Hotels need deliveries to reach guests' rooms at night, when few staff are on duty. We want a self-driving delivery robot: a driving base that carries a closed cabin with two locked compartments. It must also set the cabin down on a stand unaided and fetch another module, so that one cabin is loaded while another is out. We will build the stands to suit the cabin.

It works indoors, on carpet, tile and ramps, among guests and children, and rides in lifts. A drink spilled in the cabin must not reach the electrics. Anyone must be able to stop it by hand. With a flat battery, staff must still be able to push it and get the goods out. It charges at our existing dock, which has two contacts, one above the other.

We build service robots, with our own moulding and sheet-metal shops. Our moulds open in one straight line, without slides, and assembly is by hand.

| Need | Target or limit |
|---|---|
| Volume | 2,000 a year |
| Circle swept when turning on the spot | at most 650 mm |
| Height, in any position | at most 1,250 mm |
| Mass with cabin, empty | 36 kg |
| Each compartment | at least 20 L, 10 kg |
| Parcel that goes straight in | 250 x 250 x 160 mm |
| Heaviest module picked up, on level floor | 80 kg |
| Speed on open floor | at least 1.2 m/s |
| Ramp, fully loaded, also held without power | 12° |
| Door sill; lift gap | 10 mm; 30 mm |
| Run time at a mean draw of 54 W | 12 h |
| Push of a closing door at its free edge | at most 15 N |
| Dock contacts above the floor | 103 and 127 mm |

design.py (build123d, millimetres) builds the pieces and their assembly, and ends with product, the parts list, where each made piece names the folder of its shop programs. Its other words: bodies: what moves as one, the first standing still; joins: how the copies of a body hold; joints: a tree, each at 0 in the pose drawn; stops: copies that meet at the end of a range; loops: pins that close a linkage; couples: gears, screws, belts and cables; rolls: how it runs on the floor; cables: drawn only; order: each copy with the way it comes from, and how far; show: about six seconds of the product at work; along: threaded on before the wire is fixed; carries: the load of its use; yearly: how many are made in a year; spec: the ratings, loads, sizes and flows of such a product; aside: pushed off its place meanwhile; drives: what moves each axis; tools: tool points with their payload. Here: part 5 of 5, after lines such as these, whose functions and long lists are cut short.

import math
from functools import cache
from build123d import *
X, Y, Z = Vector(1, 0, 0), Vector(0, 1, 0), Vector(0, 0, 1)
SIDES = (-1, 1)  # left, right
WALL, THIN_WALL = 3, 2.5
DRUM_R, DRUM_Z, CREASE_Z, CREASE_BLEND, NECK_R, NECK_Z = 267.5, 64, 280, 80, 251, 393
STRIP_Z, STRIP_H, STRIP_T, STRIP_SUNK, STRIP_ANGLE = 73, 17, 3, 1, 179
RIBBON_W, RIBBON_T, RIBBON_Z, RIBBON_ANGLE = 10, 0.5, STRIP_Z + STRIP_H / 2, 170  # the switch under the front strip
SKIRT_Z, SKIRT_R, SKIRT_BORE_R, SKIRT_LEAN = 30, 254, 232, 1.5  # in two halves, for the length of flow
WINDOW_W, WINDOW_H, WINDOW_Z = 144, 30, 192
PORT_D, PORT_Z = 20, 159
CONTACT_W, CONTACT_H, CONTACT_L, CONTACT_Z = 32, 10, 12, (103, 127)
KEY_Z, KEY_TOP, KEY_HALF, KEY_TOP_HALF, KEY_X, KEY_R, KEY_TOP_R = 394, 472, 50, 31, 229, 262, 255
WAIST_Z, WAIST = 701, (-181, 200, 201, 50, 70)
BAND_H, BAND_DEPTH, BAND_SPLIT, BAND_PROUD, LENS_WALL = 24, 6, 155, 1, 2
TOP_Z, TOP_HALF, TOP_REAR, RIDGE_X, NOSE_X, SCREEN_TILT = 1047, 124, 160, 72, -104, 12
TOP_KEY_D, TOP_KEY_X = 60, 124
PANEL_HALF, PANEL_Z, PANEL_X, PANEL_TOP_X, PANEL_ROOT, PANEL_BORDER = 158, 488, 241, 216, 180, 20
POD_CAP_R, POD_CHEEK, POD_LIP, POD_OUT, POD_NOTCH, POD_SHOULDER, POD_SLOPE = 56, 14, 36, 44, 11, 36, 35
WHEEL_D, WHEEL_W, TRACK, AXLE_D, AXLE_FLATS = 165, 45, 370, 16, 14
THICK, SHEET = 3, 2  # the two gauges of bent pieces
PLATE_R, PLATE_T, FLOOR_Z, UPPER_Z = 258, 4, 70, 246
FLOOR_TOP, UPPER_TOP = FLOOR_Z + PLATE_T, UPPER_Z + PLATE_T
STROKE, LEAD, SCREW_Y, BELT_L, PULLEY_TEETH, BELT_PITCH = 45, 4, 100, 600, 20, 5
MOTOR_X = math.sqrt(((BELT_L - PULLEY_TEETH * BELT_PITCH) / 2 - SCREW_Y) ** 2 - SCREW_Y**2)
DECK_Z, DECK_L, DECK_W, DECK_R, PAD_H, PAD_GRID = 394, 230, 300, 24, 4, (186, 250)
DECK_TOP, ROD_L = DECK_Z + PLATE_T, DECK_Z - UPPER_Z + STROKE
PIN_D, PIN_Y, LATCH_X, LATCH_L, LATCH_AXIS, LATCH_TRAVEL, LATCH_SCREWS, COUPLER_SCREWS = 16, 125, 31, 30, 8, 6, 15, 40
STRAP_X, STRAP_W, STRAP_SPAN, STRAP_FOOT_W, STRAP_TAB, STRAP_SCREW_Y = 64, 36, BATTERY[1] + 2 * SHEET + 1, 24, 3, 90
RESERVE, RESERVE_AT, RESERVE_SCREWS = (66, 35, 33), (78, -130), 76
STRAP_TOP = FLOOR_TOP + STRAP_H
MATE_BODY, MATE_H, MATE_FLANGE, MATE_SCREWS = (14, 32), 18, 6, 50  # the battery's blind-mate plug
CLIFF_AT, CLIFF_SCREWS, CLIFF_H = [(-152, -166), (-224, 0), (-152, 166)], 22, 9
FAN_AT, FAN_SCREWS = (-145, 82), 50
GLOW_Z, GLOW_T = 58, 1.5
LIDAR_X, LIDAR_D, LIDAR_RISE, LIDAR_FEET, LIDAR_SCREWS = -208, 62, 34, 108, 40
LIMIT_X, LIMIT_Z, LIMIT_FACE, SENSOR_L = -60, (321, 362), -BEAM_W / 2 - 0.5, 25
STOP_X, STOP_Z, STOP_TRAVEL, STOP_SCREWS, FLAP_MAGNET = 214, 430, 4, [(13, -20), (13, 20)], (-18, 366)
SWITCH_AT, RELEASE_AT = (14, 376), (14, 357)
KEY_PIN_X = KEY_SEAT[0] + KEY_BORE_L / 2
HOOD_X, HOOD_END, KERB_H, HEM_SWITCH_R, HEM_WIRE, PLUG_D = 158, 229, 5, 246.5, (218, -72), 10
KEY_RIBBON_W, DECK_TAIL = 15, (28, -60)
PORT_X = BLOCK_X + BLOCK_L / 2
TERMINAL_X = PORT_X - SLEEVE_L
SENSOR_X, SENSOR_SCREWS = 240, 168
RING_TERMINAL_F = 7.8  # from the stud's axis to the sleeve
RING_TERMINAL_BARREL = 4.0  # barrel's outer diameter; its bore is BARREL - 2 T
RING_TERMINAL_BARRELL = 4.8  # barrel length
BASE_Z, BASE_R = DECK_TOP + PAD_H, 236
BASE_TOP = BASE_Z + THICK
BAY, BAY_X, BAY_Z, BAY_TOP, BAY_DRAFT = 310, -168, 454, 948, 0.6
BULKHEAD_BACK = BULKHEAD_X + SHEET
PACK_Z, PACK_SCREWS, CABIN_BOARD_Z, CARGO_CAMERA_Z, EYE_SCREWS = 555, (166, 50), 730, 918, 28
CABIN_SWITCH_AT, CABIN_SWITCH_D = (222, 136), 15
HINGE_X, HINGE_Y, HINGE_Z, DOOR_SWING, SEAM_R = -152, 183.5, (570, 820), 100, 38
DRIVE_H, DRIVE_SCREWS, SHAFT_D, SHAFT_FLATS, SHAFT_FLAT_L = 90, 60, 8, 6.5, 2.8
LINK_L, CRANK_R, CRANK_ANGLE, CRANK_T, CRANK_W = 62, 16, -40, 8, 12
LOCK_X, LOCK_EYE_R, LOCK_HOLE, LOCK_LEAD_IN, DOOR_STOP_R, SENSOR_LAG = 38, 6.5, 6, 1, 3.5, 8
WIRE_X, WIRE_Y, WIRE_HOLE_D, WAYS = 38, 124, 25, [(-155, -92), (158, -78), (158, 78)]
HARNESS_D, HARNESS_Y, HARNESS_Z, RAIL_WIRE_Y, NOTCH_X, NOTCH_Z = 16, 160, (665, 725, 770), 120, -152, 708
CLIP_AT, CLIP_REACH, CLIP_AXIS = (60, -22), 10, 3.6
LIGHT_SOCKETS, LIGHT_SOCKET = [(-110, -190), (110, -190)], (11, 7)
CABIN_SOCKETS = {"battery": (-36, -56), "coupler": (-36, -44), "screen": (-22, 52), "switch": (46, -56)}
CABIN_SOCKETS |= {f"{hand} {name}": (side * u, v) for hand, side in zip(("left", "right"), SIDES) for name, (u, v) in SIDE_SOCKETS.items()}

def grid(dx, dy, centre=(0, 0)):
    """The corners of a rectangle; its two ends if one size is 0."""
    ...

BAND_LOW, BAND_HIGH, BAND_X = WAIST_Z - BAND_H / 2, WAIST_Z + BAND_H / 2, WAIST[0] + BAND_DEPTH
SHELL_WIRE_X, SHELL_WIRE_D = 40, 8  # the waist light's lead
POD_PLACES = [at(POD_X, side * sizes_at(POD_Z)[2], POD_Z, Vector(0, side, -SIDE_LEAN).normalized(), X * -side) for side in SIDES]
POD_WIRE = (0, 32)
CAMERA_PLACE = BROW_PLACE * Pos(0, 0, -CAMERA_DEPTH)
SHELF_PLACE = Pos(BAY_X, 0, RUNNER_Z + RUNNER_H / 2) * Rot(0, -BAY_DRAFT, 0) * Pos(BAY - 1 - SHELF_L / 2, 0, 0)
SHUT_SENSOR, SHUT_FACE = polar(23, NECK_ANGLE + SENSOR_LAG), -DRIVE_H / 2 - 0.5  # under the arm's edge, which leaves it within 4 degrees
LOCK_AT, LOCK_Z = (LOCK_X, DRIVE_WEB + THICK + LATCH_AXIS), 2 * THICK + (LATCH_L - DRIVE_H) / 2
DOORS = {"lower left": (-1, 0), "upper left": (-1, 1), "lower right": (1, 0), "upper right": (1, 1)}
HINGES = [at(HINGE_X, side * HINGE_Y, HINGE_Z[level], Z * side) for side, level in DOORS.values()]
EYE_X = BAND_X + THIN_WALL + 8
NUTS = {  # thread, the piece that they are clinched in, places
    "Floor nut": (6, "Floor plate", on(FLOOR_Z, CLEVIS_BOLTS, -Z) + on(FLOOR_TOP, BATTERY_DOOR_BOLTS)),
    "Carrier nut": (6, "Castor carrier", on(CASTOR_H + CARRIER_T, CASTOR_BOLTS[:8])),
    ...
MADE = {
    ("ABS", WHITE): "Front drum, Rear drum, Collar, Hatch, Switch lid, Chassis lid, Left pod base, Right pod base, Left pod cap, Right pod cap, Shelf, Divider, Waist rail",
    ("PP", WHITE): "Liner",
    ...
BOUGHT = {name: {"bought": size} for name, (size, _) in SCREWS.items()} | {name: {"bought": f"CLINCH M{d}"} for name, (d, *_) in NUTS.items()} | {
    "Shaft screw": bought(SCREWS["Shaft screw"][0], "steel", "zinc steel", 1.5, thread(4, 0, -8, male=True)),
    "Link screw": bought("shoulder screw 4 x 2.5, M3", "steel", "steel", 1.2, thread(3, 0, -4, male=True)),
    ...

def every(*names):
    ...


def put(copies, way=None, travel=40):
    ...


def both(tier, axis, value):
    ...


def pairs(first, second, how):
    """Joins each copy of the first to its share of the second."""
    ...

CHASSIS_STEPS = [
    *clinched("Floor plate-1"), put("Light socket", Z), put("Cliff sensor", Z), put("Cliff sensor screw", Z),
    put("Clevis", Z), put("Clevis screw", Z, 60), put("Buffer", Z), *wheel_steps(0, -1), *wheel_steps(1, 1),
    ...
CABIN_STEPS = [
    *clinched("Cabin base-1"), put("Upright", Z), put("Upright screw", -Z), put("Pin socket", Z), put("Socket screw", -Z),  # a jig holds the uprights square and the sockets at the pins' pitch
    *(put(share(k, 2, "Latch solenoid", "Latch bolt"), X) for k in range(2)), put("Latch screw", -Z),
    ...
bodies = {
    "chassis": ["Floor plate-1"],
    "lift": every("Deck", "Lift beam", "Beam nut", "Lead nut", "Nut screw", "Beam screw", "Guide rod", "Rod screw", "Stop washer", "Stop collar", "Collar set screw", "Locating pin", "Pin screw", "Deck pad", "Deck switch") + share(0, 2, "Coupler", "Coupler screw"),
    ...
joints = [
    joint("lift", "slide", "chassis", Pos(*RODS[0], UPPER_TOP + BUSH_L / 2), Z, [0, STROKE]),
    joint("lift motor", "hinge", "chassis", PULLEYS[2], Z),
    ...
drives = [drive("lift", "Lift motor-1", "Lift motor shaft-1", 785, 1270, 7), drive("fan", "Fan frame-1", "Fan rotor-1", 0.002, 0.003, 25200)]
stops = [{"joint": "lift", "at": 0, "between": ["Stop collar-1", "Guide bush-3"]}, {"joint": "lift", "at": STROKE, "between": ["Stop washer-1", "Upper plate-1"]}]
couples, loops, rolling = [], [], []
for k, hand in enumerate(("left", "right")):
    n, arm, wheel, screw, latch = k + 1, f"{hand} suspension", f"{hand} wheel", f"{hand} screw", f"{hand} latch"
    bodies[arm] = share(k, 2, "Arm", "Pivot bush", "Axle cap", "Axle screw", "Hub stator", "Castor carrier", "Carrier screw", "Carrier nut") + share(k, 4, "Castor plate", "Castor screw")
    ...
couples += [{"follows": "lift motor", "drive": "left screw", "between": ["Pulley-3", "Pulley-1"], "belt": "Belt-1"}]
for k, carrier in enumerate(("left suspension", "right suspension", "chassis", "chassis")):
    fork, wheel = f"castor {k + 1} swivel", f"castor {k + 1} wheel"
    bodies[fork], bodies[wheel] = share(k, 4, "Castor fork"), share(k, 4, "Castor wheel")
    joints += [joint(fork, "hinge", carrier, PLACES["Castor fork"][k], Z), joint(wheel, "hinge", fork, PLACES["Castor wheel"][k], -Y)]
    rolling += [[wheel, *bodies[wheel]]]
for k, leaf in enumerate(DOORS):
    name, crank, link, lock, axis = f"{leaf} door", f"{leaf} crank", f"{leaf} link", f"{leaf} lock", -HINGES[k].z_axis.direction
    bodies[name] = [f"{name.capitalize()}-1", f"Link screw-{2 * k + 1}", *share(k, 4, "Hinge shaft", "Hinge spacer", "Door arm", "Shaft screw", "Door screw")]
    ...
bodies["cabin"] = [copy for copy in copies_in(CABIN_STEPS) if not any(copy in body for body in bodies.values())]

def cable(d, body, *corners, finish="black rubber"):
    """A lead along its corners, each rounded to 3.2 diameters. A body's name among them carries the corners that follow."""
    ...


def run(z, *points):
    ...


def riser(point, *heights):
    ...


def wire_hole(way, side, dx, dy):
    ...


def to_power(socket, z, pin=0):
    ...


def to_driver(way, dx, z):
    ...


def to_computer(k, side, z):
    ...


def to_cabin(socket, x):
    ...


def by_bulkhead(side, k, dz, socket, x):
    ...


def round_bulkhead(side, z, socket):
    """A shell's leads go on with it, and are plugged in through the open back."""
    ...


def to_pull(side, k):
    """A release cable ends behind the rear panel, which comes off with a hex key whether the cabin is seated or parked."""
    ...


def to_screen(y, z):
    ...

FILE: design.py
# Plugs at the leads' ends, ties along the frame and the spare loop for the hatch are left undrawn
# Rails
#   25.2 V 40 A   battery, by its blind-mate plug; the main switch turns it on through the plug's signal pins, so a pack that is out is dead
#   25.2 V 30 A   drives: fuse F1, then relays K1 and K2 in series; K1 charges the driver through 22 ohm before K2 closes, and the rail is read, which shows a welded contact
#   25.2 V 10 A   fuse F2: all that follows; the battery is charged through it from the contacts (6 A) or the socket (3 A), each dead behind its own diode
#   21.6 V 0.6 A  reserve battery, kept full by a trickle: it feeds the release switch, and frees the brakes for half an hour when all else is dead
#   25.2 V 1.5 A  fuse F4, both contacts of the stop button: the coils of K1 and K2, the wheel brakes, and by Q7, a diode and 10 kilohm the run line through the couplers
#   12 V 3 A      converter U3: computer (2.1 A), which gives 5 V by USB to the rear sensor
#   12 V 3 A      converter U4: lidar, fan, floor lights, limit and cliff sensors (0.9 A), and U5 for 3.3 V 0.1 A of logic
#   25.2 V 2 A    fuse F3, Q9, couplers, the charger in the cabin's battery; Q7 and Q9 conduct only while the cabin is seated, and U1 drops them if it doesn't answer by CAN
#   12.8 V 10 A   cabin battery, its fuse F1; F2, of 0.5 A, feeds the cabin switch and the relays' coils
#   12.8 V 2 A    fuse F3, cabin relay K1: lights, door sensors, screen (5 V by USB to cameras and key), and U6 for 3.3 V 0.1 A of logic;
#                 on the chassis it follows the main switch, and the cabin switch turns it off anywhere
#   12.8 V 7 A    cabin relay K2: doors, and by fuse F4, of 3 A, locks and latches; on the chassis the run line holds it, so that the stop button cuts them
# Loads                             driver or input                               cable
#   hub motors and their encoders   wheel driver, 15 A each                       hub leads; its own supply and CAN from "drives" and "bus"
#   wheel brakes, on without power  power board Q3, 0.3 A each                    "bus" to the driver's terminals, then the hub leads
#   release switch                  frees the brakes by Q11, holds K1 off by Q12  "release", fed from F4 or "reserve"
#   dock contacts, cord socket      power board U1; the cord holds K1 off by Q10  "dock", "charger"
#   lift motor and its encoder      power board U2, limited to 2.9 A              "lift"
#   limit sensors, stop button      power board U1                                "limit 1", "limit 2", "stop"
#   cliff sensors, ribbon switches  power board U1                                "cliff 1" to "cliff 3", "bumper", "hem", "deck", "notch"
#   fan, floor lights               power board Q4, Q5                            "fan", "floor 1", "floor 2", by the sockets in the floor plate
#   lidar, rear sensor, antennas    computer                                      "lidar", Ethernet, USB and coaxial leads
#   door motors and their encoders  cabin board U2 to U5, limited to 1.1 A        "upper motor", "lower motor", left and right
#   door locks                      cabin board Q1 to Q4; bolt contacts to U1     "upper lock", "lower lock"; without power, the rings behind the rear panel draw locks and latches
#   door sensors                    cabin board U1                                "upper sensor", "lower sensor"
#   latches, cabin lights           cabin board Q5, Q6                            "latch", "pod", "side", "front"
#   cameras, top key, speakers      screen                                        USB and speaker leads
# The depth camera sees the floor from 0.2 to 3 m ahead of the drum. The screen's processor turns its image into a scan of obstacles and drops, which goes to the computer by CAN.
FRONT_WAY, LEFT_WAY, RIGHT_WAY = WAYS
PLUG_Y, PLUG_Z, ANTENNA_Z = MATE_BODY[1] / 2, STRAP_TOP + 13, NECK_Z - WALL - 1
cables = [
    cable(7, "chassis", *run(PLUG_Z, (STRAP_X, -PLUG_Y), (STRAP_X, -40)), *riser(wire_hole(1, -1, -4, 3), PLUG_Z, 304), *to_power("battery", 304), finish="red rubber"),
    cable(3, "chassis", (STOP_X - 17, *SWITCH_AT), (170, *SWITCH_AT), *riser(RIGHT_WAY, SWITCH_AT[1], PLUG_Z), *run(PLUG_Z, (STRAP_X, 45), (STRAP_X, PLUG_Y))),
    cable(3, "chassis", (STOP_X - 17, *RELEASE_AT), (165, *RELEASE_AT), (165, -60, RELEASE_AT[1]), *run(320, (165, -100), (105, -141)), *to_power("release", 320)),
    cable(2, "chassis", *riser(HEM_WIRE, NECK_Z, 350), (170, -105, 326), *to_power("hem", 326)),
    cable(2, "stop key", (KEY_PIN_X + 2, 7.5 - KEY_HALF, KEY_Z + 16), (KEY_PIN_X + 2, 1 - KEY_HALF, KEY_Z + 1.5), "chassis", *riser((KEY_X + 2, -32), KEY_Z + 1.5, 345), (KEY_X, -55, 345), (165, -100, 329), *to_power("notch", 329)),
    cable(2, "lift", *riser(DECK_TAIL, DECK_Z - RIBBON_T, 372), *riser((-6, 3), 372, 290), (16, 61, 285), (76, 55, 280), "chassis", *run(UPPER_TOP + CLIP_AXIS, *grid(0, 44, (CLIP_AT[0] + 6, CLIP_AT[1]))[::-1]), *run(288, (24, -68), (24, -140), (-80, -165)), *to_power("deck", 288)),
    cable(3, "chassis", *riser(RESERVE_AT, FLOOR_TOP + RESERVE[2], 150), *riser((LEFT_WAY[0], LEFT_WAY[1] - 16), 165, 300), (120, -135, 314), *to_power("reserve", 314)),
    cable(2, "chassis", *run(RIBBON_Z, (STRIP_SUNK + RIBBON_T - DRUM_R, 0), (-252, 0)), (-252, 0, 165), *riser((FRONT_WAY[0] - 14, FRONT_WAY[1] - 12), 175, 316), *to_power("bumper", 316)),
    cable(7, "chassis", *to_power("drives", 296)[::-1], *riser(wire_hole(-1, -1, 4, 2), 296, 190), *to_driver(-1, 4, 190), finish="orange rubber"),
    cable(4, "chassis", *to_power("bus", 284)[::-1], *riser(wire_hole(-1, -1, -4, 5), 284, 190), *to_driver(-1, -4, 190)),
    cable(5, "chassis", *to_power("computer", 300)[::-1], *riser(wire_hole(-1, -1, -3, -4), 300, 185), (-120, -WIRE_Y - 4, 185), *to_computer(1, -1, 185)),
    cable(7, "left suspension", *run(WHEEL_D / 2, (0, 30 - TRACK / 2), (0, -96)), "chassis", (0, -96, PLUG_Z), *to_driver(1, -4, PLUG_Z)),
    cable(7, "right suspension", *run(WHEEL_D / 2, (0, TRACK / 2 - 30), (0, 96)), "chassis", (0, 96, 150), (50, 96, 160), *to_driver(1, 4, 205)),
    cable(5, "chassis", *run(UPPER_Z + 124, (MOTOR_X, -17), (MOTOR_X, -60)), *run(318, (MOTOR_X, -60), (MOTOR_X, -190)), *to_power("lift", 318)),
    cable(4, "chassis", *riser((STOP_X - 36, 0), STOP_Z - 10.5, 360), (STOP_X - 36, -60, 360), (STOP_X - 36, -100, 312), *to_power("stop", 312)),
    cable(5, "lift", *riser((0, 0), DECK_TOP - 12, 290), (20, 55, 285), (70, 50, 280), "chassis", *run(UPPER_TOP + CLIP_AXIS, *grid(0, 44, CLIP_AT)[::-1]), *run(280, (18, -68), (18, -122)), *to_power("coupler", 280)),
    cable(3, "chassis", *run(308, (LIDAR_X + 30, 10), (-140, 10), (-140, -100)), *to_power("lidar", 308)),
    cable(5, "chassis", *run(300, (LIDAR_X + 30, -10), (FRONT_WAY[0], -10)), *riser(FRONT_WAY, 300, 172), *to_computer(0, -1, 172), finish="blue rubber"),
    cable(2.5, "chassis", *run(UPPER_TOP + 7, (FAN_AT[0] + 30, 70), (-104, 70), (-104, -70)), (-104, -130, 292), *to_power("fan", 292)),
    cable(4, "chassis", *run(WINDOW_Z, (SENSOR_X - 12, 0), (200, 0)), *run(198, (170, 34), (-120, 34)), *to_computer(1, 1, 198)),
    cable(3, "chassis", *run(PORT_Z, (PORT_X - 13, 0), (215, 0)), (190, -WIRE_Y + 4, 202), *riser(wire_hole(1, -1, 5, 4), 202, 296), *to_power("charger", 296)),
    cable(1.8, "chassis", *riser((-90, -60), ANTENNA_Z, 325), *riser((FRONT_WAY[0] - 14, FRONT_WAY[1]), 280, 200), *to_computer(-1, -1, 200)),
    cable(1.8, "chassis", *riser((90, -198), ANTENNA_Z, 350), (145, -100, 330), *riser((LEFT_WAY[0] - 14, LEFT_WAY[1]), 310, 181), *to_computer(-1, 1, 181)),
    cable(1.8, "chassis", *riser((90, 198), ANTENNA_Z, 350), (145, 100, 330), *riser((RIGHT_WAY[0] - 14, RIGHT_WAY[1] - 10), 310, 184), *to_computer(0, 1, 184)),
    cable(5, "cabin", *riser((0, 0), BASE_Z + 12, 436), (120, -100, 436), *riser((170, -100), 436, 600), (196, -70, 650), *to_cabin("coupler", 196)),
    cable(5, "cabin", (190, CABIN_SOCKETS["battery"][0], PACK_Z + 36), *to_cabin("battery", 190), finish="red rubber"),
    cable(4, "cabin", *to_cabin("screen", 186)[::-1], (186, -40, 975), *to_screen(-40, 975)),
    cable(3, "cabin", *((CAMERA_PLACE * Pos(-20, 0, -back)).position for back in (14, 27)), *to_screen(-20, 958)),
    cable(2.5, "cabin", *riser(CABIN_SWITCH_AT, PANEL_Z + 19, 600), *to_cabin("switch", 205)),
    cable(3, "cabin", *riser((TOP_KEY_X - 14, 0), TOP_Z - 12, 990), *to_screen(0, 990)),
    cable(3, "cabin", *run(CARGO_CAMERA_Z, (BULKHEAD_BACK + 6, 0), (178, 0)), (178, 20, 965), *to_screen(20, 965)),
    cable(3, "cabin", *run(WAIST_Z, (EYE_X + 6, 5), (EYE_X + 6, 100)), *run(NOTCH_Z - 0.5, (EYE_X + 6, 130), (EYE_X + 6, 165)), *run(722, (-120, 186), (22, 186)), (22, 170, 965), *to_screen(40, 965)),
]
for k, (x, y) in enumerate(CLIFF_AT):
    cables += [cable(2.5, "chassis", *riser((x - 5, y), FLOOR_TOP + CLIFF_H, 150), *riser((FRONT_WAY[0] + 12, FRONT_WAY[1] - 8 + 5 * k), 160, 312), *to_power(f"cliff {k + 1}", 312))]
for k, (hand, side) in enumerate(zip(("left", "right"), SIDES)):
    socket, way = LIGHT_SOCKETS[k], (WAYS[k][0] - side * 6, WAYS[k][1] - 18)
    light = Vector(socket).normalized() * (SKIRT_R - THIN_WALL - SKIRT_LEAN - GLOW_T)
    on_pod = [(POD_PLACES[k] * Pos(0, v, w)).position for v, w in ((48, POD_CHEEK + 2), (48, 24), (POD_WIRE[1], 24), (POD_WIRE[1], -22))]
    cables += [
        cable(3, "chassis", *run(CONTACT_Z[k], *((TERMINAL_X - RING_TERMINAL_BARREL / 2, y) for y in (-RING_TERMINAL_F - RING_TERMINAL_BARRELL, -44))), (180, -WIRE_Y - 5, 178 + 5 * k), *riser(wire_hole(1, -1, 4 * k, -5), 178 + 5 * k, 286), *to_power("dock", 286, 2 * side), finish=("red rubber", "black rubber")[k]),
        cable(2.5, "chassis", (LIMIT_FACE - SENSOR_L, 0, LIMIT_Z[k]), *riser((-88 - 6 * k, 0), LIMIT_Z[k], 282), (-98 - 6 * k, -150, 282), *to_power(f"limit {k + 1}", 282)),
        cable(2.5, "chassis", (light.X, light.Y, GLOW_Z), *riser(socket, 54, FLOOR_Z - 4)),
        cable(2.5, "chassis", *riser(socket, FLOOR_TOP + 8, 210), *riser(way, 232, 324), *to_power(f"floor {k + 1}", 324)),
        cable(2.5, "cabin", *run(BASE_TOP + 7, (LATCH_X + LATCH_L / 2, side * (PIN_Y - 5)), (100, side * (PIN_Y - 5))), *riser((170, side * 115), 436, 620), (184, side * 90, 660), *to_cabin(f"{hand} latch", 184)),
        cable(2, "cabin", *run(BASE_TOP + LATCH_AXIS, (LATCH_X + LATCH_L / 2, side * PIN_Y), (70, side * PIN_Y)), (85, side * 165, 440), *to_pull(side, 2), finish="red rubber"),
        cable(2, "cabin", *on_pod, (70, side * 188, 925), *round_bulkhead(side, 748, f"{hand} pod")),
        cable(2, "cabin", *run(WAIST_Z, (SHELL_WIRE_X, side * (WAIST[2] - BAND_DEPTH)), (SHELL_WIRE_X, side * 176)), *round_bulkhead(side, 738, f"{hand} side")),
        cable(2, "cabin", *run(WAIST_Z, (BAND_X, side * RAIL_WIRE_Y), (-164, side * RAIL_WIRE_Y)), *run(NOTCH_Z, (-164, side * 138), (-164, side * 169)), *run(713, (-130, side * 186), (30, side * 186)), *by_bulkhead(side, 1, 0, f"{hand} front", 182)),
    ]
for hinge, (leaf, (side, tier)) in zip(HINGES, DOORS.items()):
    socket, local = " ".join(leaf.split()[::-1]), lambda *points: [(hinge * Pos(point)).position for point in points]
    cables += [
        cable(4, "cabin", *local(*run(DRIVE_H / 2 - THICK - 12.5, (LINK_L + 68.5, 5), (200, 5))), *by_bulkhead(side, 2 * tier, 3 * side, f"{socket} motor", 194)),
        cable(2.5, "cabin", *local(*riser(SHUT_SENSOR, SHUT_FACE + SENSOR_L, -8), *run(-8, (50, 5), (200, 5))), *by_bulkhead(side, 2 * tier, -3 * side, f"{socket} sensor", 189)),
        cable(2.5, "cabin", *local(*riser((LOCK_X + 5, LOCK_AT[1] + 2), LOCK_Z + LATCH_L / 2, 1), *run(1, (62, 5), (200, 5))), *by_bulkhead(side, 2 * tier, -0.4 * side, f"{socket} lock", 186)),
        cable(2, "cabin", *local(*riser(LOCK_AT, LOCK_Z + LATCH_L / 2, 8), *run(8, (66, 5), (200, 5))), *to_pull(side, tier), finish="red rubber"),
    ]

product = {
    "name": "Hotel delivery robot",
    "yearly": 2000,
    "pieces": {name: {"folder": name.lower().replace(" ", "_"), "material": material, "finish": finish} for (material, finish), names in MADE.items() for name in names.split(", ")} | BOUGHT,
    "bodies": bodies,
    "joins": [
        *(join for name, (_, sheet, _) in NUTS.items() for join in pairs(every(name), every(sheet), "press")),  # the sheet flows into the nut's knurl and groove
        *pairs(every("Pivot bush"), every("Arm"), "press"),
        *pairs(every("Hinge bush"), every("Door bracket"), "press"),
        *pairs(every("Bearing inner"), every("Lead screw"), "press"),
        *pairs(every("Stop key", "Stop plunger"), ["Key pin-1"], "press"),
        *pairs(every("Crank"), every("Door motor shaft"), "clamp"),
        *pairs(every("Main switch", "Release switch"), ["Stop bracket-1"], "snap"),
        *pairs(every("Cabin switch", "Vent plug"), every("Rear panel", "Liner"), "snap"),
        *pairs(every("Light socket"), ["Floor plate-1"], "snap"),
        *pairs(every("Bumper switch", "Hem switch"), every("Front drum", "Chassis lid"), "glue"),
        *pairs(every("Battery pad"), every("Battery strap"), "glue"),
        *pairs(every("Plate grommet"), ["Upper plate-1"], "snap"),  # grommets are squeezed in and spring out round the edge
        *pairs(every("Cabin grommet"), ["Bulkhead-1"], "snap"),
        *pairs(every("Bumper strip"), ["Front drum-1", "Rear drum-1"], "glue"),
        *pairs(every("Magnet", "Lid seal"), every("Switch lid", "Chassis lid"), "glue"),
        *pairs(every("Lid plug"), ["Chassis lid-1"], "snap"),
        *pairs(every("Drain hose"), ["Chassis lid-1"], "glue"),
        *pairs(every("Contact sleeve"), ["Contact block-1"], "press"),
        *pairs(every("Release pull"), ["Bulkhead-1"], "snap"),
        *pairs(every("Antenna"), ["Chassis lid-1"], "glue"),
        *pairs(every("Deck pad", "Deck switch"), ["Deck-1"], "glue"),
        *pairs(every("Notch switch"), ["Stop key-1"], "glue"),
        *pairs(every("Rear window", "Floor light", "Brow window", "Buckle window"), every("Hatch", "Skirt", "Brow", "Front diffuser"), "glue"),
        *pairs(every("Screen", "Top key"), ["Top-1"], "glue"),
        *pairs(every("Front light", "Front diffuser"), ["Waist rail-1"], "glue"),
        *(join for name in ("Side light", "Side diffuser") for join in pairs(every(name), every("Left shell", "Right shell"), "glue")),
        *(join for name in ("Pod light", "Wear pad") for join in pairs(every(name), every("Left pod base", "Right pod base"), "glue")),
        *pairs(every("Left pod lens", "Right pod lens"), every("Left pod cap", "Right pod cap"), "glue"),
        *pairs(every("Shelf", "Divider"), ["Liner-1"], "rests"),
    ],
    "joints": joints,
    "stops": stops,
    "loops": loops,
    "couples": couples,
    "drives": drives,
    "tools": [{"on": "Liner-1", "at": [BAY_X + BAY / 2, 0, BAY_Z + 2], "payload_kg": 10}, {"on": "Shelf-1", "at": list(SHELF_PLACE.position + Z * WALL), "payload_kg": 10}],
    "carries": [{"on": ["Liner-1"], "newtons": 98}, {"on": ["Shelf-1"], "newtons": 98}],
    "rolls": {"along": [-1, 0, 0], "wheels": rolling},
    "cables": cables,
    "order": [{"group": "chassis", "steps": CHASSIS_STEPS}, *CABIN_STEPS, put("@chassis", -Z, 100) | {"aside": {bolt: [LATCH_TRAVEL, 0, 0] for bolt in every("Latch bolt")}}],
    "show": [
        {"move": {"roll": 500}, "light": True, "seconds": 1.5},
        {"move": both("upper", "lock", LATCH_TRAVEL), "seconds": 0.2},
        {"move": both("upper", "door", DOOR_SWING) | both("lower", "lock", LATCH_TRAVEL), "seconds": 2.1},
        {"move": both("upper", "door", 0) | both("lower", "door", DOOR_SWING), "seconds": 2.1},
        {"move": both("lower", "door", 0) | both("upper", "lock", 0) | {"lift": STROKE}, "seconds": 2.5},
        {"move": both("lower", "lock", 0) | {"roll": 0, "lift": 0}, "seconds": 2.5},
    ],
    "spec": {"size": [535, 535, 1050], "grams": 36000, "volts": 25.2, "watts": 54, "run_hours": 12},
}
